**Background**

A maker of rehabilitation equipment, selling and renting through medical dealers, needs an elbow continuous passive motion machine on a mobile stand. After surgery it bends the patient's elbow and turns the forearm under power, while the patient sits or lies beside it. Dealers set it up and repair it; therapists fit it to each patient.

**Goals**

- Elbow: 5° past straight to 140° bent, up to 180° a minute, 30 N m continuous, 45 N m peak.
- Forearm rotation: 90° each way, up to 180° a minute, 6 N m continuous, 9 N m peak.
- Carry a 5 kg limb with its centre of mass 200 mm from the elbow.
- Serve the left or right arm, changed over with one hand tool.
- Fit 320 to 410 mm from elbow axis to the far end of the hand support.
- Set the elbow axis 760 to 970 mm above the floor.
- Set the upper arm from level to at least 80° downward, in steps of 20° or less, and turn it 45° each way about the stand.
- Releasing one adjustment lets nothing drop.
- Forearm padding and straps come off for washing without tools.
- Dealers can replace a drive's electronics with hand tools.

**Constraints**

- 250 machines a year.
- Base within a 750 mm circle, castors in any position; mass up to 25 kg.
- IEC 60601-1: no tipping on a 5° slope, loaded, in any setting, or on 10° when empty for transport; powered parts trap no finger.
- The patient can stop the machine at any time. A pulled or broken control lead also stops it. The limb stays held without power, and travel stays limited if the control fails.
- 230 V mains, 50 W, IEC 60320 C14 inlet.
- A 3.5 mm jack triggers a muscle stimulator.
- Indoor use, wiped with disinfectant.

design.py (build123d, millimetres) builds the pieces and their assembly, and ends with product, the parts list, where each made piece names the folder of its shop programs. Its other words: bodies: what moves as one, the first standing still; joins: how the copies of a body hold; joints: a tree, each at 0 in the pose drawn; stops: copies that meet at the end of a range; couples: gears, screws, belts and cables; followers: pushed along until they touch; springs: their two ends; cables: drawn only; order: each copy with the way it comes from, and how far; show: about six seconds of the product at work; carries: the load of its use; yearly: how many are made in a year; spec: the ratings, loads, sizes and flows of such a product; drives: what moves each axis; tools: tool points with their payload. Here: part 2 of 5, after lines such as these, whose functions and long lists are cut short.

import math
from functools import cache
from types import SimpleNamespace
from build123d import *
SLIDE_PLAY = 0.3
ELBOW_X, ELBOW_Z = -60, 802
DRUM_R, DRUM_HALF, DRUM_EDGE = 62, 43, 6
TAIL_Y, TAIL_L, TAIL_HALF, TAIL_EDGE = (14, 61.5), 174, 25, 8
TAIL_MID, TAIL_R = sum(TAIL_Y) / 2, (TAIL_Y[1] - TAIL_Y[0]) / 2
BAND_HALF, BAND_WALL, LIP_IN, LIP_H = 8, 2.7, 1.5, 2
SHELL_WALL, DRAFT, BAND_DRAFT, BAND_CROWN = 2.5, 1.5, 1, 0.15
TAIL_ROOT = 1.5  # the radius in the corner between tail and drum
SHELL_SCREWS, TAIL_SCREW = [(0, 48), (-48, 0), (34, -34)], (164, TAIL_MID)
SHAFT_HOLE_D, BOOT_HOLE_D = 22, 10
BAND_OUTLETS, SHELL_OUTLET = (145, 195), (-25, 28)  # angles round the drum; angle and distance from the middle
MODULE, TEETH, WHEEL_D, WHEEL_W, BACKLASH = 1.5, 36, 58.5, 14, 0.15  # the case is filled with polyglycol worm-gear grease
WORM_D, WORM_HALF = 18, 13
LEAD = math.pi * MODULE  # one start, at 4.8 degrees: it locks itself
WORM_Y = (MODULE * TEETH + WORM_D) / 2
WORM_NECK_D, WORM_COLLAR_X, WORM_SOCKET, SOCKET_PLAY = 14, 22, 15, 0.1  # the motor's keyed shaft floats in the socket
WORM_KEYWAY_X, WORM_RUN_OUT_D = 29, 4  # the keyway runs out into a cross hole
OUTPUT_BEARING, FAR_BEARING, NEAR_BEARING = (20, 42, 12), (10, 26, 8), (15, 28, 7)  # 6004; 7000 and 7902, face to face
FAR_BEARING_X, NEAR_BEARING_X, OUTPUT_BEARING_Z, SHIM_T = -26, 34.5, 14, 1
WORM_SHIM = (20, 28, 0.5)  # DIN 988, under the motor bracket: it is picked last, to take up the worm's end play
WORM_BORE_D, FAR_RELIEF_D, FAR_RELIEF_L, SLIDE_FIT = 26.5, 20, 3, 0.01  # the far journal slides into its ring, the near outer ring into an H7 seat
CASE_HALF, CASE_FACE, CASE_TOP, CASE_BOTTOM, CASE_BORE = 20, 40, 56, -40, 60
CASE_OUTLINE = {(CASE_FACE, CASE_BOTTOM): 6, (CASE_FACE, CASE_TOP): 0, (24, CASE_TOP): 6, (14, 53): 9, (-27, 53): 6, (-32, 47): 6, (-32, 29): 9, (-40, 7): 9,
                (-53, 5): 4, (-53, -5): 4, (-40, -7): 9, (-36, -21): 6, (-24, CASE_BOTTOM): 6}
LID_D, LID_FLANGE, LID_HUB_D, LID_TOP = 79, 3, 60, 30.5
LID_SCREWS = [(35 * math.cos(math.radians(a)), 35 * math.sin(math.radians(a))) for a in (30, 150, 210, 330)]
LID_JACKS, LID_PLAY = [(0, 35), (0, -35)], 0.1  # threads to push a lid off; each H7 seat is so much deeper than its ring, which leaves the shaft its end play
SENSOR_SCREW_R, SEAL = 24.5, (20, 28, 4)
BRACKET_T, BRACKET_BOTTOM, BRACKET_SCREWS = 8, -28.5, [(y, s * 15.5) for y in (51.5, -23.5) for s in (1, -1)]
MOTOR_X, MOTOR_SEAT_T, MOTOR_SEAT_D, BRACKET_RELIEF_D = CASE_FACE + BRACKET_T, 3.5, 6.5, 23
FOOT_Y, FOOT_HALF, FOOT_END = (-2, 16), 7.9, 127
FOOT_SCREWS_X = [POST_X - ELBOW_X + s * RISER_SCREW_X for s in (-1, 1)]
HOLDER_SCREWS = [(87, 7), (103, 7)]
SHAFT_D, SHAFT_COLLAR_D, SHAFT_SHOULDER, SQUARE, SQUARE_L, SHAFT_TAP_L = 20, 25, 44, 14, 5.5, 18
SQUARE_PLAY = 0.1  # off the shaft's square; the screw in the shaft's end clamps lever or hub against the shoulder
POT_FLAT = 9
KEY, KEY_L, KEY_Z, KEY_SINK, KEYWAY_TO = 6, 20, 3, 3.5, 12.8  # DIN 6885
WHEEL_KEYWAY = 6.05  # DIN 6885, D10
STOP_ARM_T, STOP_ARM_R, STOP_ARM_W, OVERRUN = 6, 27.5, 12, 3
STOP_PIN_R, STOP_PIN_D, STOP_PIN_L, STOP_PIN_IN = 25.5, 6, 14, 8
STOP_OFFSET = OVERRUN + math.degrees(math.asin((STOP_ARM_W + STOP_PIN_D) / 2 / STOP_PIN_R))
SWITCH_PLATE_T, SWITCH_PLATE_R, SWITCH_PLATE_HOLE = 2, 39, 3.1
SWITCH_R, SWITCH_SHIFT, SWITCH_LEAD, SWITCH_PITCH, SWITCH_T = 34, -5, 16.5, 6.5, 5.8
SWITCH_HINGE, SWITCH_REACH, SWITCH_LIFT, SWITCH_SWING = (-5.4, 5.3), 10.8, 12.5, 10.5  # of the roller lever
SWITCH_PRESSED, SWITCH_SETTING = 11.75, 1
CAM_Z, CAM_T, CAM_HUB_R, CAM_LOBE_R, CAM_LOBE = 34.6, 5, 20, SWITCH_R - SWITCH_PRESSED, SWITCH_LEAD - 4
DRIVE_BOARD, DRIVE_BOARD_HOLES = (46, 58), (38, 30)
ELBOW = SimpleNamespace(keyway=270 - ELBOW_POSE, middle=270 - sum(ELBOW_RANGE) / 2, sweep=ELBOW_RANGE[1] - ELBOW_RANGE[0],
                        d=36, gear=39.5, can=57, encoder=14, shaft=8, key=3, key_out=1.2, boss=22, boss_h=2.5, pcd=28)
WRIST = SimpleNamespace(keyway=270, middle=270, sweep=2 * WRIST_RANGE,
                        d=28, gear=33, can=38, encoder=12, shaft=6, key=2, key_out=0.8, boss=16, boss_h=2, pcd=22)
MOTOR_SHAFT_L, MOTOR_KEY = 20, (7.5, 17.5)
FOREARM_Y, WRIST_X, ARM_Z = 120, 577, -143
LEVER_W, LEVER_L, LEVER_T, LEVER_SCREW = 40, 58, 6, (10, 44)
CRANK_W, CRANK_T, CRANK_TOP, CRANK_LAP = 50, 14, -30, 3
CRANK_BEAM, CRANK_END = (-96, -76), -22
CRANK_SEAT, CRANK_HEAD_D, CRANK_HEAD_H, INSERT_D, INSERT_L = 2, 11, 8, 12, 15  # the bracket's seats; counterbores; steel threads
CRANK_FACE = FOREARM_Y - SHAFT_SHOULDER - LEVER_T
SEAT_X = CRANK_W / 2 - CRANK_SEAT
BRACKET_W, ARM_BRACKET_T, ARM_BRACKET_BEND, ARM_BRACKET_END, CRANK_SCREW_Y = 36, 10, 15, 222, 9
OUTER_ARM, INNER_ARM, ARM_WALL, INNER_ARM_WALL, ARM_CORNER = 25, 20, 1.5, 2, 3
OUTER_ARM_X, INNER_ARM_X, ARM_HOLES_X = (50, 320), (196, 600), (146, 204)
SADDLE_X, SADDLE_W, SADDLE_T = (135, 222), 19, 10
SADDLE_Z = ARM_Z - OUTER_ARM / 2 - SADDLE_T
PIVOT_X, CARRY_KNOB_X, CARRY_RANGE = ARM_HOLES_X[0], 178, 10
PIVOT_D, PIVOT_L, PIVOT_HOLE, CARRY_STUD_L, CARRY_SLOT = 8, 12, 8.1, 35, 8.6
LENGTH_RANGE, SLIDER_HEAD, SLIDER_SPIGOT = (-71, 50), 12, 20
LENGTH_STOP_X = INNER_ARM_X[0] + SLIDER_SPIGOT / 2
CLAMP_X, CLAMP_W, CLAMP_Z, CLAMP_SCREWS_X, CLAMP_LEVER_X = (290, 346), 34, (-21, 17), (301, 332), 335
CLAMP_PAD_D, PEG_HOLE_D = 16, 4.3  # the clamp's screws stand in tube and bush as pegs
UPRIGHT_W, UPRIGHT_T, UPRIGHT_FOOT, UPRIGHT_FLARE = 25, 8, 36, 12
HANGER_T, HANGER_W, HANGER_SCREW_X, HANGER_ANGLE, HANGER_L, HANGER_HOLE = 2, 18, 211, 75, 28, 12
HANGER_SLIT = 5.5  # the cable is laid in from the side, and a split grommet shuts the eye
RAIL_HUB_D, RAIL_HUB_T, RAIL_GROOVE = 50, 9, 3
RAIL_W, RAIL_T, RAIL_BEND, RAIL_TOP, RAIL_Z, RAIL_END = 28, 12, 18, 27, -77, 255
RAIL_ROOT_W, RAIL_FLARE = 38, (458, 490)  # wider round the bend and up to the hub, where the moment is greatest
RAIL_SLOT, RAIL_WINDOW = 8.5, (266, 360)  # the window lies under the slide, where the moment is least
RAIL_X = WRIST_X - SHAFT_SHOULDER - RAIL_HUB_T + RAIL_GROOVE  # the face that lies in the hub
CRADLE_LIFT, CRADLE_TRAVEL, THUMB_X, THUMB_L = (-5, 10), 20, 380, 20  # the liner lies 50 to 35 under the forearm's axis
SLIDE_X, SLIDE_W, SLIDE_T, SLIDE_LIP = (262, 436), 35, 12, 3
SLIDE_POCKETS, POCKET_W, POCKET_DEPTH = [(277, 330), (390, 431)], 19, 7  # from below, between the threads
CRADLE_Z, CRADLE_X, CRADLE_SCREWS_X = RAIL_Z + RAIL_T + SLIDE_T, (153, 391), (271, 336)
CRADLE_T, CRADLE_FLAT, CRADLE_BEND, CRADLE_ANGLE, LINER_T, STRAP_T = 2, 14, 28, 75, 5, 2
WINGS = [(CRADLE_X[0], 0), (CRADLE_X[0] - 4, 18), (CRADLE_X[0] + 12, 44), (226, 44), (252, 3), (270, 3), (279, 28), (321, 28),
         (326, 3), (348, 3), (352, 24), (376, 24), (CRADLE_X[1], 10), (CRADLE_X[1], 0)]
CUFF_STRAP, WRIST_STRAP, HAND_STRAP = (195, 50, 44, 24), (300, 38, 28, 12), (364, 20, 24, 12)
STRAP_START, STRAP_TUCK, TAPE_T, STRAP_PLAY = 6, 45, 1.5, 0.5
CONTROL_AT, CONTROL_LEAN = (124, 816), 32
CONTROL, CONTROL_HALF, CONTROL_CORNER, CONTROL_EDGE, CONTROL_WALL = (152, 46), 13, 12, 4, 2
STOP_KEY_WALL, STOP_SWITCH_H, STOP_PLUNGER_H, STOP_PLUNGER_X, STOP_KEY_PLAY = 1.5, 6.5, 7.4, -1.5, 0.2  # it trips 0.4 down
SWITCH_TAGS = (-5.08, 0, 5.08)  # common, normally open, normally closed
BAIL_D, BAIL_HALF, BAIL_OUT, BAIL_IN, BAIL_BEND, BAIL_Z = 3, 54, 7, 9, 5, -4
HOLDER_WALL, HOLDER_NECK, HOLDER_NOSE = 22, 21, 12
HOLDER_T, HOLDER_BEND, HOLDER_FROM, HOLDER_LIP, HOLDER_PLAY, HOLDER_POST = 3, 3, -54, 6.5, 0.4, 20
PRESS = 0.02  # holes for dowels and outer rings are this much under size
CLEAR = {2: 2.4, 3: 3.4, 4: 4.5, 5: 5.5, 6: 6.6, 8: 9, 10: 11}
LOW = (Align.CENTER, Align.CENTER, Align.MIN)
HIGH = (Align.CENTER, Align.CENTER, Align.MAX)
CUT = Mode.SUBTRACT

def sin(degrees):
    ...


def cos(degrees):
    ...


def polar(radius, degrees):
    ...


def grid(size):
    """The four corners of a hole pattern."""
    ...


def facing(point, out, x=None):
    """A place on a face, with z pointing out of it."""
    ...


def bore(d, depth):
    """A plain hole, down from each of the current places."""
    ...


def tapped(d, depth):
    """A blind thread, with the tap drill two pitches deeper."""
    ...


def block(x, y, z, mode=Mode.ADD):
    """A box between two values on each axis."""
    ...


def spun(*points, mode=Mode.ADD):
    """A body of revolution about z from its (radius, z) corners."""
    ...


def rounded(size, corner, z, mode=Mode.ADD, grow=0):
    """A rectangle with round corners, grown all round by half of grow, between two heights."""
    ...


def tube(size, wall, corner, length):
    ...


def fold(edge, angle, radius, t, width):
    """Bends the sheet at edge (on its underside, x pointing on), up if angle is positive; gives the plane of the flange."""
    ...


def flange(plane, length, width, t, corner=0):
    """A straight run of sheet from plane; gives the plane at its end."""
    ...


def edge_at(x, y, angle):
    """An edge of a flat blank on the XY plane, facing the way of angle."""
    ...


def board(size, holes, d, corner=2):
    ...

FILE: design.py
@cache
def make_bail():  # the controller hangs on a bed rail by it
    top = BAIL_OUT + BAIL_IN
    with BuildPart() as bail:
        with BuildLine():
            FilletPolyline((-BAIL_HALF, 0), (-BAIL_HALF, top), (BAIL_HALF, top), (BAIL_HALF, 0), radius=BAIL_BEND)
        with BuildSketch(Plane((-BAIL_HALF, 0, 0), z_dir=(0, 1, 0))):
            Circle(BAIL_D / 2)
        sweep()
    return bail.part


def on_holder(x, y):
    """A point of the elbow drive's frame, seen in the controller's."""
    return Vector(ELBOW_X + x - CONTROL_AT[0], ELBOW_Z + y - CONTROL_AT[1]).rotate(Axis.Z, CONTROL_LEAN)


@cache
def make_controller_holder():  # a pocket, shut at both ends for when the head tilts; the flat is its front lip, whose arm reaches the elbow drive's foot
    floor, end = -CONTROL[1] / 2 + HOLDER_BEND, CONTROL[0] / 2 + HOLDER_PLAY - HOLDER_BEND
    near, far = (on_holder(*p) for p in HOLDER_SCREWS[::-1])
    width, middle = end - HOLDER_FROM, (end + HOLDER_FROM) / 2
    depth, relief = 2 * (CONTROL_HALF + HOLDER_PLAY - HOLDER_BEND), HOLDER_FROM - HOLDER_T
    with BuildPart() as holder:
        with BuildSketch() as lip:
            Polygon((end, floor), (end, floor + HOLDER_LIP), (HOLDER_FROM + 8, floor + HOLDER_LIP), (HOLDER_FROM + 3, floor + HOLDER_NECK),
                    (relief - 6, floor + HOLDER_NECK), (-end, floor + HOLDER_NOSE), (-end, floor - 6), (far.X - 9, far.Y + 2), (far.X - 1, far.Y - 10),
                    (relief, near.Y - 6), (relief, floor), align=None)
            fillet([v for v in lip.vertices() if abs(v.Y - floor) > 1 and abs(v.X + end) > 1], 4)
            with Locations(near, far):
                Circle(CLEAR[4] / 2, mode=CUT)
        extrude(amount=HOLDER_T)
        bottom = fold(edge_at(middle, floor, -90), -90, HOLDER_BEND, HOLDER_T, width)
        wall = fold(flange(bottom, depth, width, HOLDER_T), -90, HOLDER_BEND, HOLDER_T, width)
        flange(wall, HOLDER_WALL, width, HOLDER_T, 4)
        heel = Plane(bottom.from_local_coords((depth / 2, width / 2, 0)), x_dir=(1, 0, 0), z_dir=bottom.z_dir)
        flange(fold(heel, -90, HOLDER_BEND, HOLDER_T, depth - 2), HOLDER_WALL, depth - 2, HOLDER_T, 4)
        nose = fold(edge_at(-end, floor + HOLDER_NOSE / 2, 180), -90, HOLDER_BEND, HOLDER_T, HOLDER_NOSE)
        flange(nose, depth - 3, HOLDER_NOSE, HOLDER_T, 4)
    return holder.part

# ======== Drive unit: covers

def drive_outline(inset=0):
    with BuildSketch() as outline:
        Circle(DRUM_R - inset)
        with Locations((0, TAIL_MID)):
            Rectangle(TAIL_L - TAIL_R, 2 * (TAIL_R - inset), align=(Align.MIN, Align.CENTER))
        with Locations((TAIL_L - TAIL_R, TAIL_MID)):
            Circle(TAIL_R - inset)
    return outline.sketch


@cache
def shell_body(inset):
    """Drum and tail from the band's face up, smaller all round by inset."""
    with BuildPart() as tail:
        with BuildSketch(Plane.XY.offset(BAND_HALF)):
            with Locations((-5, TAIL_MID)):
                Rectangle(TAIL_L - TAIL_R + 5, 2 * (TAIL_R - inset), align=(Align.MIN, Align.CENTER))
            with Locations((TAIL_L - TAIL_R, TAIL_MID)):
                Circle(TAIL_R - inset)
        extrude(amount=TAIL_HALF - BAND_HALF - inset, taper=DRAFT)
        fillet(tail.edges().group_by(Axis.Z)[-1].sort_by(Axis.X)[1:], TAIL_EDGE - inset)
    with BuildPart() as body:
        with BuildSketch(Plane.XY.offset(BAND_HALF)):
            Circle(DRUM_R - inset)
        extrude(amount=DRUM_HALF - BAND_HALF - inset, taper=DRAFT)
        fillet(body.edges().sort_by(Axis.Z)[-1], DRUM_EDGE - inset)
        add(tail.part)
        rim = body.faces().filter_by(GeomType.CONE).sort_by(SortBy.AREA)[-1]
        fillet([e for e in rim.edges() if (e @ 0.5).Y > TAIL_Y[0] and BAND_HALF + 1 < (e @ 0.5).Z < TAIL_HALF + 1], TAIL_ROOT + inset)  # the wall stays even round the corner
    return body.part


SCREW_FLOOR = 2.5


@cache
def make_front_shell():
    with BuildPart() as shell:
        add(shell_body(0))
        add(shell_body(SHELL_WALL), mode=CUT)
        extrude(Pos(0, 0, BAND_HALF) * drive_outline(LIP_IN - 0.2), LIP_H + 0.2, dir=(0, 0, 1), mode=CUT)  # rebate for the band's lip
        for places, foot, top in ((SHELL_SCREWS, CASE_HALF, DRUM_HALF), ([TAIL_SCREW], BAND_HALF, TAIL_HALF)):
            with Locations(*[(x, y, foot) for x, y in places]):  # screw wells
                Cone(4.4, 4.7, top - foot - 1.5, align=LOW)
                Cylinder(CLEAR[3] / 2, SCREW_FLOOR, align=LOW, mode=CUT)
            with Locations(*[(x, y, foot + SCREW_FLOOR) for x, y in places]):
                Cone(3, 3.3, top - foot - SCREW_FLOOR, align=LOW, mode=CUT)
        with Locations((0, 0, DRUM_HALF)):
            bore(SHAFT_HOLE_D, SHELL_WALL)
    return shell.part


@cache
def make_back_shell():
    with BuildPart() as shell:
        add(mirror(make_front_shell(), Plane.XY, mode=Mode.PRIVATE))
        with Locations(outlet(SHELL_OUTLET[0], -SHELL_OUTLET[1])):
            bore(BOOT_HOLE_D, 2 * SHELL_WALL)
    return shell.part


def outlet(angle, z=0):
    """A place on the drum's rim, facing out."""
    rim = DRUM_R - max(abs(z) - BAND_HALF, 0) * math.tan(math.radians(DRAFT)) + BAND_CROWN
    return facing((*polar(rim, angle), z), (*polar(1, angle), 0), (0, 0, 1))


def drafted_outline(inset, height, draft):
    with BuildPart() as body:
        Cone(DRUM_R - inset, DRUM_R - inset - height * math.tan(math.radians(draft)), height, align=LOW)
        with BuildSketch():
            with Locations((-5, TAIL_MID)):
                Rectangle(TAIL_L - TAIL_R + 5, 2 * (TAIL_R - inset), align=(Align.MIN, Align.CENTER))
        extrude(amount=height, taper=draft)
        with Locations((TAIL_L - TAIL_R, TAIL_MID)):
            Cone(TAIL_R - inset, TAIL_R - inset - height * math.tan(math.radians(draft)), height, align=LOW)
    return body.part


@cache
def band_blank():  # open where the motor bracket's foot comes out
    with BuildPart() as band:
        add(drafted_outline(-BAND_CROWN, BAND_HALF, BAND_DRAFT))
        extrude(drive_outline(LIP_IN), BAND_HALF + LIP_H, dir=(0, 0, 1))
        add(drafted_outline(BAND_WALL + BAND_CROWN, BAND_HALF + LIP_H, -BAND_DRAFT), mode=CUT)
        with BuildSketch():
            with Locations((MOTOR_X, FOOT_Y[0] - 0.3)):
                Rectangle(FOOT_END + 0.3 - MOTOR_X, FOOT_Y[1] - FOOT_Y[0] + 4, align=Align.MIN)
        extrude(amount=BAND_HALF + LIP_H, taper=-BAND_DRAFT, mode=CUT)
        with BuildSketch():
            with Locations(TAIL_SCREW):
                Rectangle(TAIL_L - TAIL_SCREW[0] - 1.6, 2, align=(Align.MIN, Align.CENTER))
        extrude(amount=BAND_HALF, taper=BAND_DRAFT)
        with Locations(TAIL_SCREW):
            Cone(3.4, 3.2, BAND_HALF, align=LOW)
            Cylinder(2.3 / 2, BAND_HALF, align=LOW, mode=CUT)
        mirror(about=Plane.XY)
    return band.part


@cache
def make_drive_band():
    with BuildPart() as band:
        add(band_blank())
        with Locations(*[outlet(angle) for angle in BAND_OUTLETS]):
            bore(BOOT_HOLE_D, 2 * BAND_WALL)
    return band.part


# ======== Drive unit: gearing, all of it

def on_worm_axis(x, way=1):
    return facing((x, WORM_Y, 0), (way, 0, 0), (0, -1, 0))


DRIVE_BOARD_SCREWS = grid(DRIVE_BOARD_HOLES)


@cache
def make_gear_case():
    with BuildPart() as case:
        with BuildSketch() as outline:
            Polygon(*CASE_OUTLINE, align=None)
            for corner, radius in CASE_OUTLINE.items():
                if radius:
                    fillet(outline.vertices().sort_by_distance(corner)[0], radius)
            Circle(CASE_BORE / 2, mode=CUT)
        extrude(amount=CASE_HALF, both=True)
        chamfer([e for e in case.edges().filter_by(GeomType.CIRCLE) if abs(e.radius - CASE_BORE / 2) < 0.01], 0.4)
        with Locations(on_worm_axis(CASE_FACE)):
            bore(FAR_RELIEF_D, CASE_FACE - FAR_BEARING_X + FAR_RELIEF_L)  # room for a puller; the shoulder touches the outer ring only
            bore(FAR_BEARING[1] - PRESS, CASE_FACE - FAR_BEARING_X)
            bore(WORM_BORE_D, CASE_FACE - FAR_BEARING_X - FAR_BEARING[2])
            bore(NEAR_BEARING[1], CASE_FACE - NEAR_BEARING_X + 1)
            Cone(NEAR_BEARING[1] / 2, NEAR_BEARING[1] / 2 + 0.4, 0.4, align=HIGH, mode=CUT)
        for s in (1, -1):
            with Locations(*[facing((x, y, s * CASE_HALF), (0, 0, s)) for x, y in LID_SCREWS]):
                tapped(4, 10.5)
            with Locations(*[facing((x, y, s * CASE_HALF), (0, 0, s)) for x, y in SHELL_SCREWS]):
                tapped(3, 7)
        with Locations(*[facing((CASE_FACE, y, z), (1, 0, 0)) for y, z in BRACKET_SCREWS]):
            tapped(4, 9.5)
        with Locations(*[facing((x, CASE_BOTTOM, z), (0, -1, 0)) for x, z in DRIVE_BOARD_SCREWS]):
            tapped(3, 7)
    return case.part


def stop_pins(drive):
    return [polar(STOP_PIN_R, drive.middle + s * (drive.sweep / 2 + STOP_OFFSET)) for s in (-1, 1)]


def lid_outline():
    """The turned faces as (radius, z): outside and bore from the inner end, then from the outer end."""
    spigot, seat, seal = CASE_BORE / 2 - 0.015, OUTPUT_BEARING[1] / 2, SEAL[1] / 2
    inside, shoulder, face = OUTPUT_BEARING_Z, OUTPUT_BEARING_Z + OUTPUT_BEARING[2] + LID_PLAY, CASE_HALF + LID_FLANGE
    return ([(spigot - 0.5, inside), (spigot, inside + 0.5), (spigot, CASE_HALF), (LID_D / 2, CASE_HALF), (LID_D / 2, face)],
            [(seat + 0.5, inside), (seat, inside + 0.5), (seat, shoulder), (seat - 3.5, shoulder), (seat - 3.5, LID_TOP - SEAL[2]), (seal, LID_TOP - SEAL[2])],
            [(LID_HUB_D / 2, LID_TOP), (LID_HUB_D / 2, face)], [(seal + 0.4, LID_TOP), (seal, LID_TOP - 0.4)])


@cache
def make_bearing_lid():  # one lid for both sides of both drives: it has the stop pins' holes for each
    spigot, seat, hub, mouth = lid_outline()
    inside, face = OUTPUT_BEARING_Z, CASE_HALF + LID_FLANGE
    with BuildPart() as lid:
        spun(*spigot, *hub[::-1], *mouth, *seat[::-1])
        with Locations(*[(x, y, face) for x, y in LID_SCREWS]):
            bore(CLEAR[4], LID_FLANGE)
        with Locations(*[(x, y, face) for x, y in LID_JACKS]):
            bore(4, LID_FLANGE)
        with Locations((0, SENSOR_SCREW_R, LID_TOP), (0, -SENSOR_SCREW_R, LID_TOP)):
            tapped(3, 7)
        with Locations(*[facing((x, y, inside), (0, 0, -1)) for x, y in stop_pins(ELBOW) + stop_pins(WRIST)]):
            bore(STOP_PIN_D - PRESS, STOP_PIN_IN)
            with Locations((0, 0, -STOP_PIN_IN)):
                Cone(0, 2.9, 1.74, align=HIGH, mode=CUT)  # the drill's point
    return lid.part


WORM_END = NEAR_BEARING_X + NEAR_BEARING[2]
BRACKET_RECESS = WORM_END + WORM_SHIM[2] - CASE_FACE


def motor_screws(drive):
    return [on_worm_axis(MOTOR_X - MOTOR_SEAT_T, -1) * Pos(polar(drive.pcd / 2, 45 + 90 * k)) for k in range(4)]


def motor_bracket(drive):
    """Carries the motor, shuts the worm in, and is the foot by which the drive is mounted."""
    with BuildPart() as bracket:
        block((CASE_FACE, MOTOR_X), (BRACKET_BOTTOM, CASE_TOP), (-CASE_HALF, CASE_HALF))
        fillet(bracket.edges().filter_by(Axis.X), 4.5)
        block((MOTOR_X, FOOT_END), FOOT_Y, (-FOOT_HALF, FOOT_HALF))
        with Locations(on_worm_axis(CASE_FACE, -1)):
            bore(NEAR_BEARING[1], BRACKET_RECESS)  # the bearing's outer ring is the pilot
            bore(BRACKET_RELIEF_D, BRACKET_T - MOTOR_SEAT_T)
            bore(drive.boss, BRACKET_T)
        for seat in motor_screws(drive):
            with Locations(seat):
                bore(CLEAR[3], BRACKET_T)
                Cylinder(MOTOR_SEAT_D / 2, BRACKET_T, align=LOW, mode=CUT)
        with Locations(*[facing((MOTOR_X, y, z), (1, 0, 0)) for y, z in BRACKET_SCREWS]):
            bore(CLEAR[4], BRACKET_T)
        with Locations(*[facing((x, FOOT_Y[0], 0), (0, -1, 0)) for x in FOOT_SCREWS_X]):
            bore(6, FOOT_Y[1] - FOOT_Y[0])
        if drive is ELBOW:
            with Locations(*[(x, y, FOOT_HALF) for x, y in HOLDER_SCREWS]):
                bore(4, 2 * FOOT_HALF)
    return bracket.part


@cache
def make_elbow_motor_bracket():
    return motor_bracket(ELBOW)


@cache
def make_wrist_motor_bracket():
    return motor_bracket(WRIST)


WORM_TIP_R, WORM_ROOT_R = WORM_D / 2 + MODULE, WORM_D / 2 - 1.25 * MODULE
WORM_GAP = 1.0  # width of the thread's floor


def worm_outline(stock=0):
    """As (radius, z), from the far end to the collar and from the motor's end to the collar; stock is left on the journals."""
    far, near, neck, collar = (FAR_BEARING[0] - SLIDE_FIT) / 2 + stock, NEAR_BEARING[0] / 2 + stock, WORM_NECK_D / 2, WORM_D / 2
    start, end, run_out = FAR_BEARING_X, WORM_END, WORM_TIP_R - neck
    return ([(far - 0.5 - stock, start), (far, start + 0.5 + stock), (far, start + FAR_BEARING[2]), (neck, start + FAR_BEARING[2]), (neck, -WORM_HALF - 1),
             (WORM_TIP_R, -WORM_HALF - 1 + run_out), (WORM_TIP_R, WORM_HALF + 1 - run_out), (neck, WORM_HALF + 1),
             (neck, WORM_COLLAR_X), (collar, WORM_COLLAR_X + collar - neck)],
            [(near - 0.5 - stock, end), (near, end - 0.5 - stock), (near, NEAR_BEARING_X), (collar, NEAR_BEARING_X)])


@cache
def worm_blank():
    far_end, near_end = worm_outline()
    with BuildPart() as groove:  # one turn of the right-hand thread, 20 degree flanks
        mouth = WORM_GAP / 2 + (WORM_TIP_R + 0.3 - WORM_ROOT_R) * math.tan(math.radians(20))
        with BuildLine():
            Helix(LEAD, LEAD, WORM_D / 2)
        with BuildSketch(Plane.XZ):
            Polygon((WORM_ROOT_R, -WORM_GAP / 2), (WORM_TIP_R + 0.3, -mouth), (WORM_TIP_R + 0.3, mouth), (WORM_ROOT_R, WORM_GAP / 2), align=None)
        sweep(is_frenet=True)
    with BuildPart() as worm:
        spun((0, far_end[0][1]), *far_end, *near_end[::-1], (0, near_end[0][1]))
        for k in range(-4, 4):
            add(Pos(0, 0, k * LEAD) * groove.part, mode=CUT)
    return worm.part


def worm_keyway(drive):
    """Its width, and how far it reaches from the axis: DIN 6885, D10."""
    return drive.key + 0.05, drive.shaft / 2 + drive.key_out + 0.2


def worm(drive):
    width, reach = worm_keyway(drive)
    with BuildPart() as part:
        add(worm_blank())
        with Locations((0, 0, WORM_END)):
            bore(drive.shaft + SOCKET_PLAY, WORM_SOCKET)
        with Locations(facing((WORM_D / 2, 0, WORM_KEYWAY_X), (1, 0, 0))):
            bore(WORM_RUN_OUT_D, WORM_D / 2)
        block((0, reach), (-width / 2, width / 2), (WORM_KEYWAY_X, WORM_END), CUT)
    return part.part


@cache
def make_elbow_worm():
    return worm(ELBOW)


@cache
def make_wrist_worm():
    return worm(WRIST)


WRIST_SHAFT_END = -(CAM_Z + CAM_T + 0.4)
SHAFT_END = SHAFT_SHOULDER + SQUARE_L


def shaft_half(end, collar, stock):
    """As (radius, z), from one end to the collar. The seats are ground to k5; the end is a little smaller, so that the bearing slides on."""
    r, slip, s = SHAFT_D / 2 + stock, SHAFT_D / 2 - 0.02, math.copysign(1, end)
    seat = s * (OUTPUT_BEARING_Z + OUTPUT_BEARING[2])
    return [(slip - 0.5, end), (slip, end - s * 0.5), (slip, seat + s), (r, seat), (r, collar), (SHAFT_COLLAR_D / 2, collar)]


def shaft_outline(both_ends, stock=0):
    return shaft_half(SHAFT_END, -WHEEL_W / 2, stock), shaft_half(-SHAFT_END if both_ends else WRIST_SHAFT_END, -OUTPUT_BEARING_Z, stock)


def output_shaft(both_ends):
    """The keyway is at +x."""
    r, top = SHAFT_D / 2, SHAFT_END
    front, back = shaft_outline(both_ends)
    with BuildPart() as shaft:
        spun((0, back[0][1]), *back, *front[::-1], (0, top))
        with BuildSketch(Plane.YZ.offset(r - KEY_SINK)):
            with Locations((0, KEY_Z)):
                SlotCenterToCenter(KEY_L, KEY, rotation=90)
        extrude(amount=SHAFT_D, mode=CUT)
        block((POT_FLAT, r), (-r, r), (LID_TOP, top), CUT)  # drives the potentiometer
        for s in (1, -1) if both_ends else (1,):
            with BuildSketch(Plane.XY.offset(s * SHAFT_SHOULDER)):
                Circle(SHAFT_D)
                Rectangle(SQUARE - SQUARE_PLAY, SQUARE - SQUARE_PLAY, mode=CUT)
            extrude(amount=s * SQUARE_L, mode=CUT)
            with Locations(facing((0, 0, s * top), (0, 0, s))):
                tapped(8, SHAFT_TAP_L)
    return shaft.part


@cache
def make_elbow_shaft():
    return output_shaft(True)


@cache
def make_wrist_shaft():
    return output_shaft(False)


@cache
def make_stop_arm():
    with BuildPart() as arm:
        with BuildSketch():
            Rectangle(STOP_ARM_R, STOP_ARM_W, align=(Align.MIN, Align.CENTER))
            Circle(STOP_ARM_R, mode=Mode.INTERSECT)
            Circle(SHAFT_D / 2 + 7)
            Circle(SHAFT_D / 2, mode=CUT)
            Rectangle(KEYWAY_TO, KEY, align=(Align.MIN, Align.CENTER), mode=CUT)
        extrude(amount=STOP_ARM_T)
    return arm.part


def limit_switches(drive):
    """Both switches' places on their plate, rollers toward the axis; the first is at 0 in either drive."""
    return [Rot(0, 0, angle) * Pos(SWITCH_R, 0) * Rot(0, 0, 90) * Pos(SWITCH_SHIFT, 0) for angle in (0, drive.sweep + 2 * SWITCH_LEAD)]


def switch_screws(drive):
    return [place * Pos(s * SWITCH_PITCH / 2, 0) for place in limit_switches(drive) for s in (-1, 1)]


@cache
def make_switch_plate():
    with BuildPart() as plate:
        with BuildSketch():
            Circle(SWITCH_PLATE_R)
            Circle(SEAL[1] / 2 + 4, mode=CUT)
            with Locations((0, SENSOR_SCREW_R), (0, -SENSOR_SCREW_R)):
                Circle(SWITCH_PLATE_HOLE / 2, mode=CUT)  # close on the screws, which place the plate
            with Locations(*switch_screws(ELBOW), *switch_screws(WRIST)[2:]):
                SlotCenterToCenter(2 * SWITCH_SETTING, CLEAR[2] - 0.2, rotation=90, mode=CUT)
        extrude(amount=SWITCH_PLATE_T)
    return plate.part


@cache
def make_limit_cam():  # the lobe is at +x; its flanks touch the hub and rise at 26 degrees
    with BuildPart() as cam:
        with BuildSketch():
            Circle(CAM_LOBE_R)
            foot = CAM_LOBE + math.degrees(math.acos(CAM_HUB_R / CAM_LOBE_R))
            Polygon((0, 0), polar(CAM_HUB_R, -foot), polar(CAM_LOBE_R, -CAM_LOBE), (CAM_LOBE_R + 2, 0), polar(CAM_LOBE_R, CAM_LOBE),
                    polar(CAM_HUB_R, foot), align=None, mode=Mode.INTERSECT)
            Circle(CAM_HUB_R)
            Circle(SHAFT_D / 2, mode=CUT)
        extrude(amount=CAM_T)
        with Locations(facing((-CAM_HUB_R, 0, CAM_T / 2), (-1, 0, 0))):
            bore(3, CAM_HUB_R)
    return cam.part


@cache
def make_drive_board():
    return board(DRIVE_BOARD, DRIVE_BOARD_SCREWS, 3.2)


@cache
def make_wrist_board():  # the same outline; it has a current limit of its own and no socket for a further drive
    return board(DRIVE_BOARD, DRIVE_BOARD_SCREWS, 3.2)


# ======== Arm

@cache
def make_hub_lever():  # one on each end of the elbow shaft: the crank goes on the side of the arm that is treated
    with BuildPart() as lever:
        with BuildSketch() as outline:
            Rectangle(LEVER_L, LEVER_W, align=(Align.MIN, Align.CENTER))
            fillet(outline.vertices().group_by(Axis.X)[-1], 6)
            Circle(LEVER_W / 2)
            Rectangle(SQUARE, SQUARE, mode=CUT)
            with Locations(*[(LEVER_SCREW[1], s * LEVER_SCREW[0]) for s in (-1, 1)]):
                Circle(6 / 2, mode=CUT)
        extrude(amount=LEVER_T)
    return lever.part


CRANK_SCREW_Z = sum(CRANK_BEAM) / 2
CRANK_INSERTS = [facing((side * SEAT_X, s * CRANK_SCREW_Y, CRANK_SCREW_Z), (side, 0, 0)) for side in (1, -1) for s in (-1, 1)]


@cache
def make_crank():  # reaches from the hub lever under the elbow to the forearm's plane
    with BuildPart() as crank:
        with BuildSketch(Plane.YZ) as profile:
            Polygon((CRANK_END, CRANK_BEAM[0]), (CRANK_FACE + CRANK_LAP, CRANK_BEAM[0]), (CRANK_FACE + CRANK_LAP, CRANK_TOP),
                    (CRANK_FACE - CRANK_T, CRANK_TOP), (CRANK_FACE - CRANK_T, CRANK_BEAM[1]), (CRANK_END, CRANK_BEAM[1]), align=None)
            fillet([v for v in profile.vertices() if (v.X, v.Y) == (CRANK_FACE - CRANK_T, CRANK_BEAM[1])], 8.5)
            fillet(profile.vertices().group_by(Axis.X)[0], 3)
        extrude(amount=CRANK_W / 2, both=True)
        block((-LEVER_W / 2 - 0.1, LEVER_W / 2 + 0.1), (CRANK_FACE, CRANK_FACE + CRANK_LAP), (CRANK_BEAM[0], CRANK_TOP), CUT)  # seat of the lever
        with Locations(*[facing((s * LEVER_SCREW[0], CRANK_FACE - CRANK_T, -LEVER_SCREW[1]), (0, -1, 0)) for s in (-1, 1)]):
            bore(CLEAR[6], CRANK_T)
            bore(CRANK_HEAD_D, CRANK_HEAD_H)
        for side in (-1, 1):  # a seat for the bracket in both faces: for the other arm the crank is turned round, with one 5 mm key
            block((side * SEAT_X, side * CRANK_W / 2), (-BRACKET_W / 2 - 0.15, BRACKET_W / 2 + 0.15), CRANK_BEAM, CUT)
        with Locations(*CRANK_INSERTS):
            tapped(INSERT_D, INSERT_L + 3)
    return crank.part


CARRY_R = CARRY_KNOB_X - PIVOT_X


@cache
def make_arm_bracket():  # the flat is the long leg, with its underside at z = 0 and x as in the arm
    t, start = ARM_BRACKET_T, SEAT_X + ARM_BRACKET_T + ARM_BRACKET_BEND
    foot = SADDLE_Z + ARM_BRACKET_BEND
    swing = CARRY_RANGE - math.degrees(((CARRY_SLOT - 8) / 2 - 0.05) / CARRY_R)
    with BuildPart() as bracket:
        flange(edge_at(start, 0, 0), ARM_BRACKET_END - start, BRACKET_W, t, 6)
        with BuildSketch():
            with Locations((PIVOT_X, 0)):
                Circle(PIVOT_HOLE / 2)
            with Locations((HANGER_SCREW_X, 0)):
                Circle(5 / 2)
            SlotArc(CenterArc((PIVOT_X, 0), CARRY_R, -swing, 2 * swing, mode=Mode.PRIVATE), CARRY_SLOT)  # its ends stop the knob's stud
        extrude(amount=t, mode=CUT)
        web = fold(edge_at(start, 0, 180), 90, ARM_BRACKET_BEND, t, BRACKET_W)
        flange(web, CRANK_BEAM[1] - foot, BRACKET_W, t, 3)
        with Locations(*[web.location * Pos(CRANK_SCREW_Z - foot, s * CRANK_SCREW_Y, t) for s in (-1, 1)]):
            bore(CLEAR[8], t)
    return bracket.part


@cache
def make_saddle():  # x from the pivot of the carrying angle
    with BuildPart() as saddle:
        with BuildSketch():
            with Locations((sum(SADDLE_X) / 2 - PIVOT_X, 0)):
                RectangleRounded(SADDLE_X[1] - SADDLE_X[0], SADDLE_W, 3)
            Circle(6 / 2, mode=CUT)
            with Locations((CARRY_R, 0)):
                Circle(8 / 2, mode=CUT)
        extrude(amount=SADDLE_T)
    return saddle.part


STOP_HEAD_D = 7  # head of the M4 screw that runs in the outer tube's slot
LENGTH_SLOT_X, LENGTH_SLOT = LENGTH_STOP_X + sum(LENGTH_RANGE) / 2, (LENGTH_RANGE[1] - LENGTH_RANGE[0] + STOP_HEAD_D + 0.1, STOP_HEAD_D + 0.4)


@cache
def make_outer_arm():  # z runs along the arm, x is up and y points away from the head
    along = lambda x: x - OUTER_ARM_X[0]
    with BuildPart() as arm:
        tube((OUTER_ARM, OUTER_ARM), ARM_WALL, ARM_CORNER, along(OUTER_ARM_X[1]))
        with Locations(*[facing((OUTER_ARM / 2, 0, along(x)), (1, 0, 0)) for x in ARM_HOLES_X]):
            bore(9, 2 * ARM_WALL)
        with Locations(facing((OUTER_ARM / 2, 0, along(PIVOT_X)), (1, 0, 0))):
            bore(9, OUTER_ARM)  # on through the floor, for the tip of the pivot screw
        with Locations(facing((0, OUTER_ARM / 2, along(CLAMP_SCREWS_X[0])), (0, 1, 0))):
            bore(PEG_HOLE_D, OUTER_ARM)
        with BuildSketch(Plane.XZ.offset(-OUTER_ARM / 2)):
            with Locations((0, along(LENGTH_SLOT_X))):
                SlotOverall(*LENGTH_SLOT, rotation=90)
        extrude(amount=2 * ARM_WALL, mode=CUT)
    return arm.part


@cache
def make_inner_arm():
    with BuildPart() as arm:
        tube((INNER_ARM, INNER_ARM), INNER_ARM_WALL, ARM_CORNER, INNER_ARM_X[1] - INNER_ARM_X[0])
        with Locations(facing((0, INNER_ARM / 2, LENGTH_STOP_X - INNER_ARM_X[0]), (0, 1, 0))):
            bore(CLEAR[4], 2 * ARM_WALL)
    return arm.part

@cache
def make_arm_slider():
    with BuildPart() as slider:
        rounded((OUTER_ARM, OUTER_ARM), 2.5, (-SLIDER_HEAD, 0), grow=-2 * ARM_WALL - SLIDE_PLAY)
        rounded((INNER_ARM, INNER_ARM), 2.5, (0, SLIDER_SPIGOT), grow=-2 * INNER_ARM_WALL - 0.2)
        chamfer(slider.faces().sort_by(Axis.Z)[-1].edges(), 0.4)
        with Locations(facing((0, INNER_ARM / 2, LENGTH_STOP_X - INNER_ARM_X[0]), (0, 1, 0))):
            bore(4, INNER_ARM)
    return slider.part


@cache
def make_arm_clamp():  # slips over the outer tube's end; its four screws peg tube and bush, and stop short of the sliding tube
    length = CLAMP_X[1] - CLAMP_X[0]
    with BuildPart() as clamp:
        with BuildSketch():
            with Locations((sum(CLAMP_Z) / 2, 0)):
                RectangleRounded(CLAMP_Z[1] - CLAMP_Z[0], CLAMP_W, 3)
            RectangleRounded(OUTER_ARM + 0.2, OUTER_ARM + 0.2, ARM_CORNER, mode=CUT)
        extrude(amount=length)
        with Locations(*[facing((0, CLAMP_W / 2, x - CLAMP_X[0]), (0, 1, 0)) for x in CLAMP_SCREWS_X]):
            bore(4, CLAMP_W)
        with Locations(facing((CLAMP_Z[0], 0, CLAMP_LEVER_X - CLAMP_X[0]), (-1, 0, 0))):
            bore(6, -CLAMP_Z[0])
    return clamp.part


@cache
def make_arm_bush():
    with BuildPart() as bush:
        rounded((OUTER_ARM, OUTER_ARM), ARM_CORNER, (0, CLAMP_X[1] - OUTER_ARM_X[1]))
        rounded((INNER_ARM, INNER_ARM), ARM_CORNER, (0, CLAMP_X[1] - OUTER_ARM_X[1]), CUT, SLIDE_PLAY)
        with Locations(facing((0, OUTER_ARM / 2, CLAMP_SCREWS_X[1] - OUTER_ARM_X[1]), (0, 1, 0))):
            bore(PEG_HOLE_D, OUTER_ARM)
        with Locations(facing((-OUTER_ARM / 2, 0, CLAMP_LEVER_X - OUTER_ARM_X[1]), (-1, 0, 0))):
            bore(CLAMP_PAD_D + 0.25, OUTER_ARM / 2)
    return bush.part


CLAMP_PAD_T = (OUTER_ARM - INNER_ARM) / 2 - 0.2


@cache
def make_clamp_pad():
    with BuildPart() as pad:
        Cylinder(CLAMP_PAD_D / 2, CLAMP_PAD_T, align=LOW)
    return pad.part


@cache
def make_upright():  # x as in the wrist drive, whose foot it carries
    bottom = -ARM_Z - INNER_ARM / 2
    with BuildPart() as upright:
        with BuildSketch() as outline:
            with Locations((bottom, 0)):
                Rectangle(bottom - DRUM_R - 1, UPRIGHT_W, align=(Align.MAX, Align.CENTER))
            fillet(outline.vertices().group_by(Axis.X)[0], 3)
            with Locations((bottom, 0)):  # the foot spreads the cradle's moment along the tube's thin wall
                Polygon((0, -UPRIGHT_FOOT / 2), (0, UPRIGHT_FOOT / 2), (-3, UPRIGHT_FOOT / 2), (-UPRIGHT_FLARE, UPRIGHT_W / 2),
                        (-UPRIGHT_FLARE, -UPRIGHT_W / 2), (-3, -UPRIGHT_FOOT / 2), align=None)
            with Locations(*[(x, 0) for x in FOOT_SCREWS_X]):
                Circle(CLEAR[6] / 2, mode=CUT)
        extrude(amount=UPRIGHT_T)
    return upright.part


@cache
def make_cable_hanger():  # x from its screw
    flat = ARM_BRACKET_END - HANGER_SCREW_X - 2
    with BuildPart() as hanger:
        flange(edge_at(flat, 0, 180), flat + 7, HANGER_W, HANGER_T, 3)
        with Locations((0, 0, HANGER_T)):
            bore(CLEAR[5], HANGER_T)
        tab = fold(edge_at(flat, 0, 0), -HANGER_ANGLE, HANGER_T, HANGER_T, HANGER_W)
        flange(tab, HANGER_L, HANGER_W, HANGER_T, 6)
        with Locations(tab.location * Pos(HANGER_HOLE, 0, HANGER_T)):
            bore(10, HANGER_T)
            Box(HANGER_SLIT, HANGER_W, HANGER_T, align=(Align.CENTER, Align.MIN, Align.MAX), mode=CUT)
    return hanger.part


# ======== Rail and cradle

@cache
def make_rail_hub():
    with BuildPart() as hub:
        Cylinder(RAIL_HUB_D / 2, RAIL_HUB_T, align=LOW)
        block((-RAIL_ROOT_W / 2 - 0.15, RAIL_ROOT_W / 2 + 0.15), (-RAIL_HUB_D, RAIL_HUB_D), (RAIL_HUB_T - RAIL_GROOVE, RAIL_HUB_T), CUT)
        Box(SQUARE, SQUARE, 2 * RAIL_HUB_T, mode=CUT)
    return hub.part


@cache
def make_rail():  # the flat is the long leg, with its underside at z = 0 and x as in the arm
    start, foot = RAIL_X - RAIL_T - RAIL_BEND, RAIL_Z + RAIL_T + RAIL_BEND
    with BuildPart() as rail:
        with BuildSketch() as outline:
            side = [(RAIL_END, RAIL_W / 2), (RAIL_FLARE[0], RAIL_W / 2), (RAIL_FLARE[1], RAIL_ROOT_W / 2), (start, RAIL_ROOT_W / 2)]
            Polygon(*[(x, -y) for x, y in side], *side[::-1], align=None)
            fillet(outline.vertices().filter_by_position(Axis.X, *RAIL_FLARE), 40)
            fillet(outline.vertices().group_by(Axis.X)[0], 5)
            with Locations((THUMB_X + CRADLE_TRAVEL / 2, 0)):
                SlotOverall(CRADLE_TRAVEL + 6.1, RAIL_SLOT, mode=CUT)
            with Locations((sum(RAIL_WINDOW) / 2, 0)):
                SlotOverall(RAIL_WINDOW[1] - RAIL_WINDOW[0], RAIL_SLOT, mode=CUT)
        extrude(amount=RAIL_T)
        upright = fold(edge_at(start, 0, 0), 90, RAIL_BEND, RAIL_T, RAIL_ROOT_W)
        flange(upright, RAIL_TOP - foot, RAIL_ROOT_W, RAIL_T, 16)
        with BuildSketch(upright):
            with Locations((-foot - sum(CRADLE_LIFT) / 2, 0)):
                SlotOverall(CRADLE_LIFT[1] - CRADLE_LIFT[0] + 8.1, RAIL_SLOT)
        extrude(amount=RAIL_T, mode=CUT)
    return rail.part


STRAP_WAYS = [(x - width / 2 - 1, x + width / 2 + 1) for x, width, _, _ in (WRIST_STRAP, HAND_STRAP)]  # these straps are threaded between slide and shell


@cache
def make_cradle_slide():  # z = 0 lies on the rail; x as in the arm
    with BuildPart() as slide:
        block(SLIDE_X, (-SLIDE_W / 2, SLIDE_W / 2), (-SLIDE_LIP, SLIDE_T))
        fillet(slide.edges().filter_by(Axis.Z), 2)
        block(SLIDE_X, (-RAIL_W / 2 - 0.15, RAIL_W / 2 + 0.15), (-SLIDE_LIP, 0), CUT)
        with BuildSketch():
            for start, end in SLIDE_POCKETS:
                with Locations(((start + end) / 2, 0)):
                    SlotOverall(end - start, POCKET_W)
        extrude(amount=POCKET_DEPTH, mode=CUT)
        for way in STRAP_WAYS:
            block(way, (-SLIDE_W, SLIDE_W), (SLIDE_T - STRAP_T - STRAP_PLAY, SLIDE_T), CUT)
        with Locations((THUMB_X, 0, SLIDE_T)):
            bore(6, SLIDE_T)
        with Locations(*[(x, 0, SLIDE_T) for x in CRADLE_SCREWS_X]):
            bore(4, SLIDE_T)
    return slide.part


def trough(t, radius, flat, screws=()):
    """A flat keel, two rolled bends and two sets of wings; the underside is at z = 0, x as in the arm."""
    length, middle = CRADLE_X[1] - CRADLE_X[0], sum(CRADLE_X) / 2
    with BuildPart() as part:
        with BuildSketch():
            with Locations((middle, 0)):
                Rectangle(length, flat)
            for x in screws:
                with Locations((x, 0)):
                    Circle(CLEAR[4] / 2, mode=CUT)
        extrude(amount=t)
        for s in (1, -1):
            wing = fold(edge_at(middle, s * flat / 2, s * 90), CRADLE_ANGLE, radius, t, length)
            with BuildSketch(wing) as outline:
                Polygon(*[(height, s * (middle - x)) for x, height in WINGS], align=None)
                fillet([v for v in outline.vertices() if v.X > 1], 4)
            extrude(amount=t, dir=wing.z_dir)
    return part.part


@cache
def make_cradle_shell():
    return trough(CRADLE_T, CRADLE_BEND, CRADLE_FLAT, CRADLE_SCREWS_X)


@cache
def make_cradle_liner():  # foam with a back of loop cloth and no holes; its keel lies on the hook tapes, its wings on the shell's
    return trough(LINER_T, CRADLE_BEND - LINER_T, CRADLE_FLAT + 2 * TAPE_T * cos(CRADLE_ANGLE) / sin(CRADLE_ANGLE))


def on_wing(up):
    """The y and z of a wing's outside, so far above its rolled part."""
    outer = CRADLE_BEND + CRADLE_T
    return CRADLE_FLAT / 2 + outer * sin(CRADLE_ANGLE) + up * cos(CRADLE_ANGLE), outer * (1 - cos(CRADLE_ANGLE)) + up * sin(CRADLE_ANGLE)


STRAP_SHIFT = TAPE_T / sin(CRADLE_ANGLE) / 2  # toward the hook tape on the far wing
STRAP_LAP = STRAP_T + TAPE_T  # from one layer to the next


def strap(sizes):
    """Webbing with loops on both faces, round shell and forearm. The far run is tucked under; the near one laps it, and ends in a hook tab."""
    _, width, leaves, radius = sizes
    keel, turn, inner = CRADLE_FLAT / 2 + STRAP_SHIFT, 180 - CRADLE_ANGLE, radius - STRAP_LAP
    rise = STRAP_LAP * cos(CRADLE_ANGLE) / sin(CRADLE_ANGLE)  # brings the shoulders of both runs to one height
    top = 2 * (on_wing(leaves + rise / 2)[0] + STRAP_SHIFT) - (radius + inner) * sin(CRADLE_ANGLE)
    with BuildPart() as part:
        Box(width, 2 * keel, STRAP_T, align=LOW)
        for s, straight, shoulder, down, tail in ((-1, leaves + rise, inner, STRAP_TUCK, 2 * STRAP_T), (1, leaves, radius, turn, leaves)):
            run = fold(edge_at(0, s * keel, s * 90), CRADLE_ANGLE, CRADLE_BEND + CRADLE_T, STRAP_T, width)
            run = fold(flange(run, straight, width, STRAP_T), turn, shoulder, STRAP_T, width)
            run = fold(flange(run, top, width, STRAP_T), down, shoulder, STRAP_T, width)
            flange(run, tail, width, STRAP_T)
    return part.part


@cache
def make_cuff_strap():
    return strap(CUFF_STRAP)


@cache
def make_wrist_strap():
    return strap(WRIST_STRAP)


@cache
def make_hand_strap():
    return strap(HAND_STRAP)


# ======== Bought parts, to their catalogue sizes

def shank(d, length):
    spun((0, 0), (0, -length), (0.4 * d, -length), (d / 2, 0.1 * d - length), (d / 2, 0))


def hex_socket(across, top, depth):
    with BuildSketch(Plane.XY.offset(top), mode=Mode.PRIVATE) as socket:
        RegularPolygon(across / 2, 6, major_radius=False)
    extrude(socket.sketch, -depth, mode=CUT)


@cache
def make_cap_screw(d, length):  # ISO 4762
    head, key = {3: (5.5, 2.5), 4: (7, 3), 5: (8.5, 4), 6: (10, 5), 8: (13, 6)}[d]
    with BuildPart() as screw:
        shank(d, length)
        spun((0, 0), (head / 2, 0), (head / 2, 0.9 * d), (0.45 * head, d), (0, d))
        hex_socket(key, d, 0.55 * d)
    return screw.part


@cache
def make_button_screw(d, length):  # ISO 7380
    head, key = {3: (5.7, 2), 4: (7.6, 2.5), 5: (9.5, 3), 6: (10.5, 4), 8: (14, 5)}[d]
    with BuildPart() as screw:
        shank(d, length)
        spun((0, 0), (head / 2, 0), (head / 2, 0.08 * d), (0.42 * head, 0.32 * d), (0.62 * key, 0.55 * d), (0, 0.55 * d))
        hex_socket(key, 0.55 * d, 0.35 * d)
    return screw.part


@cache
def make_pan_screw(d, length):  # ISO 7045, and the self-tapping screw of 2.9
    head, height = {2: (4, 1.6), 2.9: (5.5, 2.4), 3: (5.6, 2.4)}[d]
    with BuildPart() as screw:
        if d == 2.9:
            spun((0, 0), (0, -length), (0.3, -length), (d / 2, 0.8 * d - length), (d / 2, 0))
        else:
            shank(d, length)
        spun((0, 0), (head / 2, 0), (head / 2, 0.5 * height), (0.3 * head, height), (0, height))
        with Locations((0, 0, height), Location((0, 0, height), 90)):
            Box(0.5 * head, 0.12 * head, height, mode=CUT)
    return screw.part


@cache
def make_set_screw(d, length):  # ISO 4026
    with BuildPart() as screw:
        shank(d, length)
        hex_socket(d / 2, 0, 0.4 * length)
    return screw.part


@cache
def make_ring(bore_d, outside, height):  # washers, shims, sleeves and spring pins
    with BuildPart() as ring:
        Cylinder(outside / 2, height, align=LOW)
        Cylinder(bore_d / 2, height, align=LOW, mode=CUT)
    return ring.part


@cache
def make_dowel(d, length):  # ISO 2338 and ISO 8734
    with BuildPart() as dowel:
        Cylinder(d / 2, length, align=LOW)
        chamfer(dowel.edges().filter_by(GeomType.CIRCLE), 0.1 * d)
    return dowel.part


@cache
def make_nut(d, across, height):
    with BuildPart() as nut:
        with BuildSketch():
            RegularPolygon(across / 2, 6, major_radius=False)
            Circle(d / 2, mode=CUT)
        extrude(amount=height)
    return nut.part


@cache
def make_slotted_screw(length):  # ISO 1580, M8
    with BuildPart() as screw:
        shank(8, length)
        Cylinder(8, 4.8, align=LOW)
        fillet(screw.edges().group_by(Axis.Z)[-1], 2.4)
        block((-8, 8), (-1, 1), (2.9, 4.8), CUT)
    return screw.part


@cache
def make_pivot_screw():  # ISO 7379; z = 0 is the end of its shoulder, which is ground to h8
    with BuildPart() as screw:
        spun((0, -11), (2.4, -11), (3, -10.4), (3, -2.6), (2.3, -2.6), (2.3, 0), (PIVOT_D / 2, 0), (PIVOT_D / 2, PIVOT_L), (6.5, PIVOT_L),
             (6.5, PIVOT_L + 5), (6, PIVOT_L + 5.5), (0, PIVOT_L + 5.5))
        hex_socket(4, PIVOT_L + 5.5, 3.3)
    return screw.part


@cache
def make_weld_stud(d, length):  # ISO 13918 PT
    r = d / 2
    with BuildPart() as stud:
        spun((0, 0), (r + 0.75, 0), (r + 0.75, 1), (0.9 * r, 1), (0.9 * r, 2), (r, 2), (r, length - 0.1 * d), (0.8 * r, length), (0, length))
    return stud.part


@cache
def make_thread_insert():
    with BuildPart() as insert:
        shank(INSERT_D, INSERT_L)
        bore(8, INSERT_L)
    return insert.part


def tape_size(sizes):
    """The tape on the wing that holds a strap: along the arm, and up the wing."""
    return sizes[1], sizes[2] - STRAP_START


def tab_size(sizes):
    return sizes[1], sizes[2]


@cache
def make_hook_tape(size):
    with BuildPart() as tape:
        Box(*size, TAPE_T, align=LOW)
    return tape.part


@cache
def make_standoff(d, across, height, stud):
    with BuildPart() as standoff:
        with BuildSketch():
            RegularPolygon(across / 2, 6, major_radius=False)
        extrude(amount=height)
        shank(d, stud)
        with Locations((0, 0, height)):
            bore(d, min(height - 1.2, 2.5 * d))
    return standoff.part


@cache
def make_key():  # DIN 6885 B
    with BuildPart() as key:
        Box(KEY, KEY, KEY_L, align=(Align.MIN, Align.CENTER, Align.CENTER))
    return key.part


def throat(radius, z):
    """How far from the wheel's axis a cylinder round the worm's axis passes at the height z."""
    return WORM_Y - math.sqrt(radius ** 2 - z ** 2)


def tooth_gap(z):
    """The room that the worm's thread sweeps out of the wheel at the height z, beside the tooth at +x."""
    pitch_r, root_r, rim_r = MODULE * TEETH / 2, throat(WORM_TIP_R + MODULE / 4, z), WHEEL_D / 2 + 0.2

    def flank(radius, side):
        """The angle from its tooth's middle that the thread leaves standing at this radius."""
        angles = []
        for k in range(41):
            y = root_r + (radius - root_r) * k / 40  # a point of the thread's flank, from the wheel's axis
            r, across = math.hypot(WORM_Y - y, z), math.sqrt(max(radius ** 2 - y ** 2, 0))
            x = side * ((WORM_GAP - BACKLASH) / 2 + (r - WORM_ROOT_R) * math.tan(math.radians(20))) + MODULE / 2 * math.atan2(z, WORM_Y - y)
            angles += [side * (math.asin(at / radius) - (at - x) / pitch_r) for at in (-across, across)]
        return side * math.degrees(min(angles))

    radii = [root_r + (rim_r - root_r) * share for share in (0, 0.1, 0.3, 0.6, 1)]
    near, far = ([Vector(*polar(r, turn + flank(r, side)), z) for r in radii] for side, turn in ((1, 0), (-1, 360 / TEETH)))
    return Wire([Edge.make_spline(near), Edge.make_line(near[-1], far[-1]), Edge.make_spline(far[::-1]), Edge.make_line(far[0], near[0])])


@cache
def make_worm_wheel():  # throated: the teeth wrap round the worm and bear along lines; bronze at the elbow, acetal at the wrist
    half = WHEEL_W / 2
    gap = Solid.make_loft([tooth_gap((half + 0.1) * k / 3) for k in range(-3, 4)])
    with BuildPart() as wheel:
        spun((SHAFT_D / 2 + 0.5, -half), (WHEEL_D / 2, -half), (WHEEL_D / 2, half), (SHAFT_D / 2, half), (SHAFT_D / 2, 0.5 - half))
        Torus(WORM_Y, WORM_D / 2 - MODULE, mode=CUT)
        with PolarLocations(0, TEETH):
            add(gap, mode=CUT)
        block((0, KEYWAY_TO), (-WHEEL_KEYWAY / 2, WHEEL_KEYWAY / 2), (-WHEEL_W, WHEEL_W), CUT)
    return wheel.part


@cache
def make_inner_ring(bearing):
    with BuildPart() as ring:
        add(make_ring(bearing[0], bearing[0] + 0.32 * (bearing[1] - bearing[0]), bearing[2]))
        chamfer(ring.edges().filter_by(GeomType.CIRCLE).sort_by(SortBy.RADIUS)[:2], 0.3)
    return ring.part


@cache
def make_outer_ring(bearing):
    with BuildPart() as ring:
        Cylinder(bearing[1] / 2, bearing[2], align=LOW)
        chamfer(ring.edges().filter_by(GeomType.CIRCLE), 0.3)
        Cylinder(bearing[0] / 2 + 0.16 * (bearing[1] - bearing[0]) + 0.3, bearing[2], align=LOW, mode=CUT)
    return ring.part


@cache
def make_shaft_seal():
    lip, outside, width = SEAL[0] / 2 - 0.2, SEAL[1] / 2 + 0.04, SEAL[2]
    with BuildPart() as seal:
        spun((outside, 0), (outside, width), (lip + 0.8, width), (lip, 1.2), (lip + 1.2, 0.6), (lip + 1.8, width - 1), (outside - 1, width - 1), (outside - 1, 0))
    return seal.part


def motor_case(drive):
    """Gearbox, motor and encoder with its plug; the front face is at z = 0 and the shaft points to +z."""
    r, end = drive.d / 2, -drive.gear - drive.can
    with BuildPart() as case:
        spun((0, drive.boss_h), (drive.boss / 2 - 0.02, drive.boss_h), (drive.boss / 2 - 0.02, 0), (r - 0.4, 0), (r, -0.4), (r, 0.4 - drive.gear),
             (r - 0.6, -drive.gear), (r - 0.1, -drive.gear - 0.4), (r - 0.1, end + 1), (0.9 * r, end), (0.9 * r, end - drive.encoder), (0, end - drive.encoder))
        with PolarLocations(drive.pcd / 2, 4, 45):
            bore(3, 7)
        Cylinder(drive.shaft / 2 + 0.1, 14, mode=CUT)
        with Locations((0, -0.2 * drive.d, end - drive.encoder)):
            Box(15, 5, 4.5, align=HIGH)
    return case.part


def motor_shaft(drive):
    with BuildPart() as shaft:
        with Locations((0, 0, -7)):
            Cylinder(drive.shaft / 2, MOTOR_SHAFT_L + 7, align=LOW)
        chamfer(shaft.edges().group_by(Axis.Z)[-1], 0.4)
        block((0, drive.shaft / 2 + drive.key_out), (-drive.key / 2, drive.key / 2), MOTOR_KEY)
    return shaft.part


POT_D, POT_H, POT_ROTOR_D, POT_EAR_T = 38, 7, 26, 2


@cache
def make_pot_body():
    with BuildPart() as body:
        with BuildSketch():
            SlotCenterToCenter(2 * SENSOR_SCREW_R, 7, rotation=90)
            with Locations((0, SENSOR_SCREW_R), (0, -SENSOR_SCREW_R)):
                Circle(3.2 / 2, mode=CUT)
        extrude(amount=POT_EAR_T)
        Cylinder(POT_D / 2, POT_H, align=LOW)
        block((-POT_D / 2 - 5, -POT_D / 2 + 2), (-5, 5), (1, 5))  # three-way plug
        Cylinder(POT_ROTOR_D / 2 + 0.1, POT_H, align=LOW, mode=CUT)
    return body.part


@cache
def make_pot_rotor():  # a D bore, a light push on the shaft
    with BuildPart() as rotor:
        add(make_ring(SHAFT_D - 0.06, POT_ROTOR_D, POT_H - 0.5))
        block((POT_FLAT, SHAFT_D / 2 + 1), (-5, 5), (0, POT_H - 0.5))
    return rotor.part


@cache
def make_limit_switch():
    with BuildPart() as case:
        block((-6.4, 6.4), (-1.5, 5), (0, SWITCH_T))
        chamfer(case.edges().filter_by(Axis.Z), 0.4)
        with Locations((-SWITCH_PITCH / 2, 0, SWITCH_T), (SWITCH_PITCH / 2, 0, SWITCH_T)):
            bore(2.05, SWITCH_T)
        with Locations((-1.5, 3.6, SWITCH_T / 2)):
            Box(2.5, 2.8, 1.7, mode=CUT)  # the plunger's guide
        with Locations((*SWITCH_HINGE, SWITCH_T / 2)):
            Cylinder(0.65, 3.4, mode=CUT)
        with Locations(*[(x, -3.25, SWITCH_T / 2) for x in SWITCH_TAGS]):
            Box(0.5, 3.5, 1.2)
    return case.part


@cache
def make_limit_lever():  # with its roller, and the plunger under it
    with BuildPart() as lever:
        with Locations(Location((*SWITCH_HINGE, SWITCH_T / 2), SWITCH_LIFT)):
            Cylinder(0.6, 3.2)
            block((0, SWITCH_REACH), (-0.15, 0.15), (-1.6, 1.6))
            with Locations((SWITCH_REACH, 2, -1.45), (SWITCH_REACH, 2, 1.45)):
                Box(2, 4.3, 0.3)
            with Locations((SWITCH_REACH, 3.4)):
                Cylinder(2.4, 2.6)
        with Locations(facing((-1.5, 4, SWITCH_T / 2), (0, 1, 0))):
            Cylinder(0.8, 2.1, align=LOW)
    return lever.part


@cache
def make_stop_switch():  # it stands on z = 0, on its three pins
    with BuildPart() as case:
        Box(12.8, SWITCH_T, STOP_SWITCH_H, align=LOW)
        chamfer(case.edges().filter_by(Axis.Y), 0.4)
        with Locations((STOP_PLUNGER_X, 0, STOP_SWITCH_H)):
            bore(1.7, 1)
        with Locations((STOP_PLUNGER_X, 0, STOP_SWITCH_H - 1)):
            bore(2.6, 1.4)  # room for the plunger's collar
        with Locations(*[(x, 0) for x in SWITCH_TAGS]):
            Box(0.4, 0.9, 3.5, align=HIGH)
    return case.part


@cache
def make_stop_plunger():
    with BuildPart() as plunger:
        with Locations((STOP_PLUNGER_X, 0, STOP_PLUNGER_H)):
            Cylinder(0.8, STOP_PLUNGER_H - STOP_SWITCH_H + 1, align=HIGH)
        fillet(plunger.edges().sort_by(Axis.Z)[-1], 0.3)
        with Locations((STOP_PLUNGER_X, 0, STOP_SWITCH_H - 1)):
            Cylinder(1.2, 0.6, align=HIGH)
    return plunger.part


@cache
def make_cable_boot(d):  # moulded on its cable; z = 0 lies on the wall's outside
    neck, r = BOOT_HOLE_D / 2, d / 2 + 0.05
    with BuildPart() as boot:
        spun((r, -4.8), (neck, -4.8), (neck + 0.8, -3.6), (neck + 0.8, -3.1), (neck, -3.1), (neck, 0), (neck + 1, 0), (neck + 1, 2), (neck, 3), (r + 0.8, 24), (r, 24))
    return boot.part


@cache
def make_grommet(hole, wall):  # z = 0 lies on the wall's face
    r = hole / 2
    with BuildPart() as grommet:
        spun((r - 1.5, 1.5), (r + 1.5, 1.5), (r + 1.5, 0), (r, 0), (r, -wall), (r + 1.5, -wall), (r + 1.5, -wall - 1.5), (r - 1.5, -wall - 1.5))
    return grommet.part


@cache
def make_split_grommet(hole, wall):
    with BuildPart() as grommet:
        add(make_grommet(hole, wall))
        block((-0.1, 0.1), (-hole, 0), (-hole, hole), CUT)
    return grommet.part


@cache
def make_blanking_plug(hole, wall):
    r = hole / 2
    with BuildPart() as plug:
        spun((0, 1), (r + 0.8, 1), (r + 1.5, 0), (r - 0.05, 0), (r - 0.05, -wall), (r + 0.4, -wall), (r - 0.2, -wall - 0.7), (r - 1.1, -wall - 0.7), (r - 1.1, 0), (0, 0))
    return plug.part


@cache
def make_tube_plug(size, wall):
    with BuildPart() as plug:
        rounded((size, size), ARM_CORNER, (0, 3))
        fillet(plug.faces().sort_by(Axis.Z)[-1].edges(), 1.2)
        rounded((size, size), 0.5, (-11, 0), grow=-2 * wall - 2.4)
        for k in range(1, 5):
            rounded((size, size), ARM_CORNER - wall, (-2.4 * k, 0.9 - 2.4 * k), grow=0.08 - 2 * wall)
        rounded((size, size), 0.5, (-11, 0), CUT, -2 * wall - 4.8)
    return plug.part
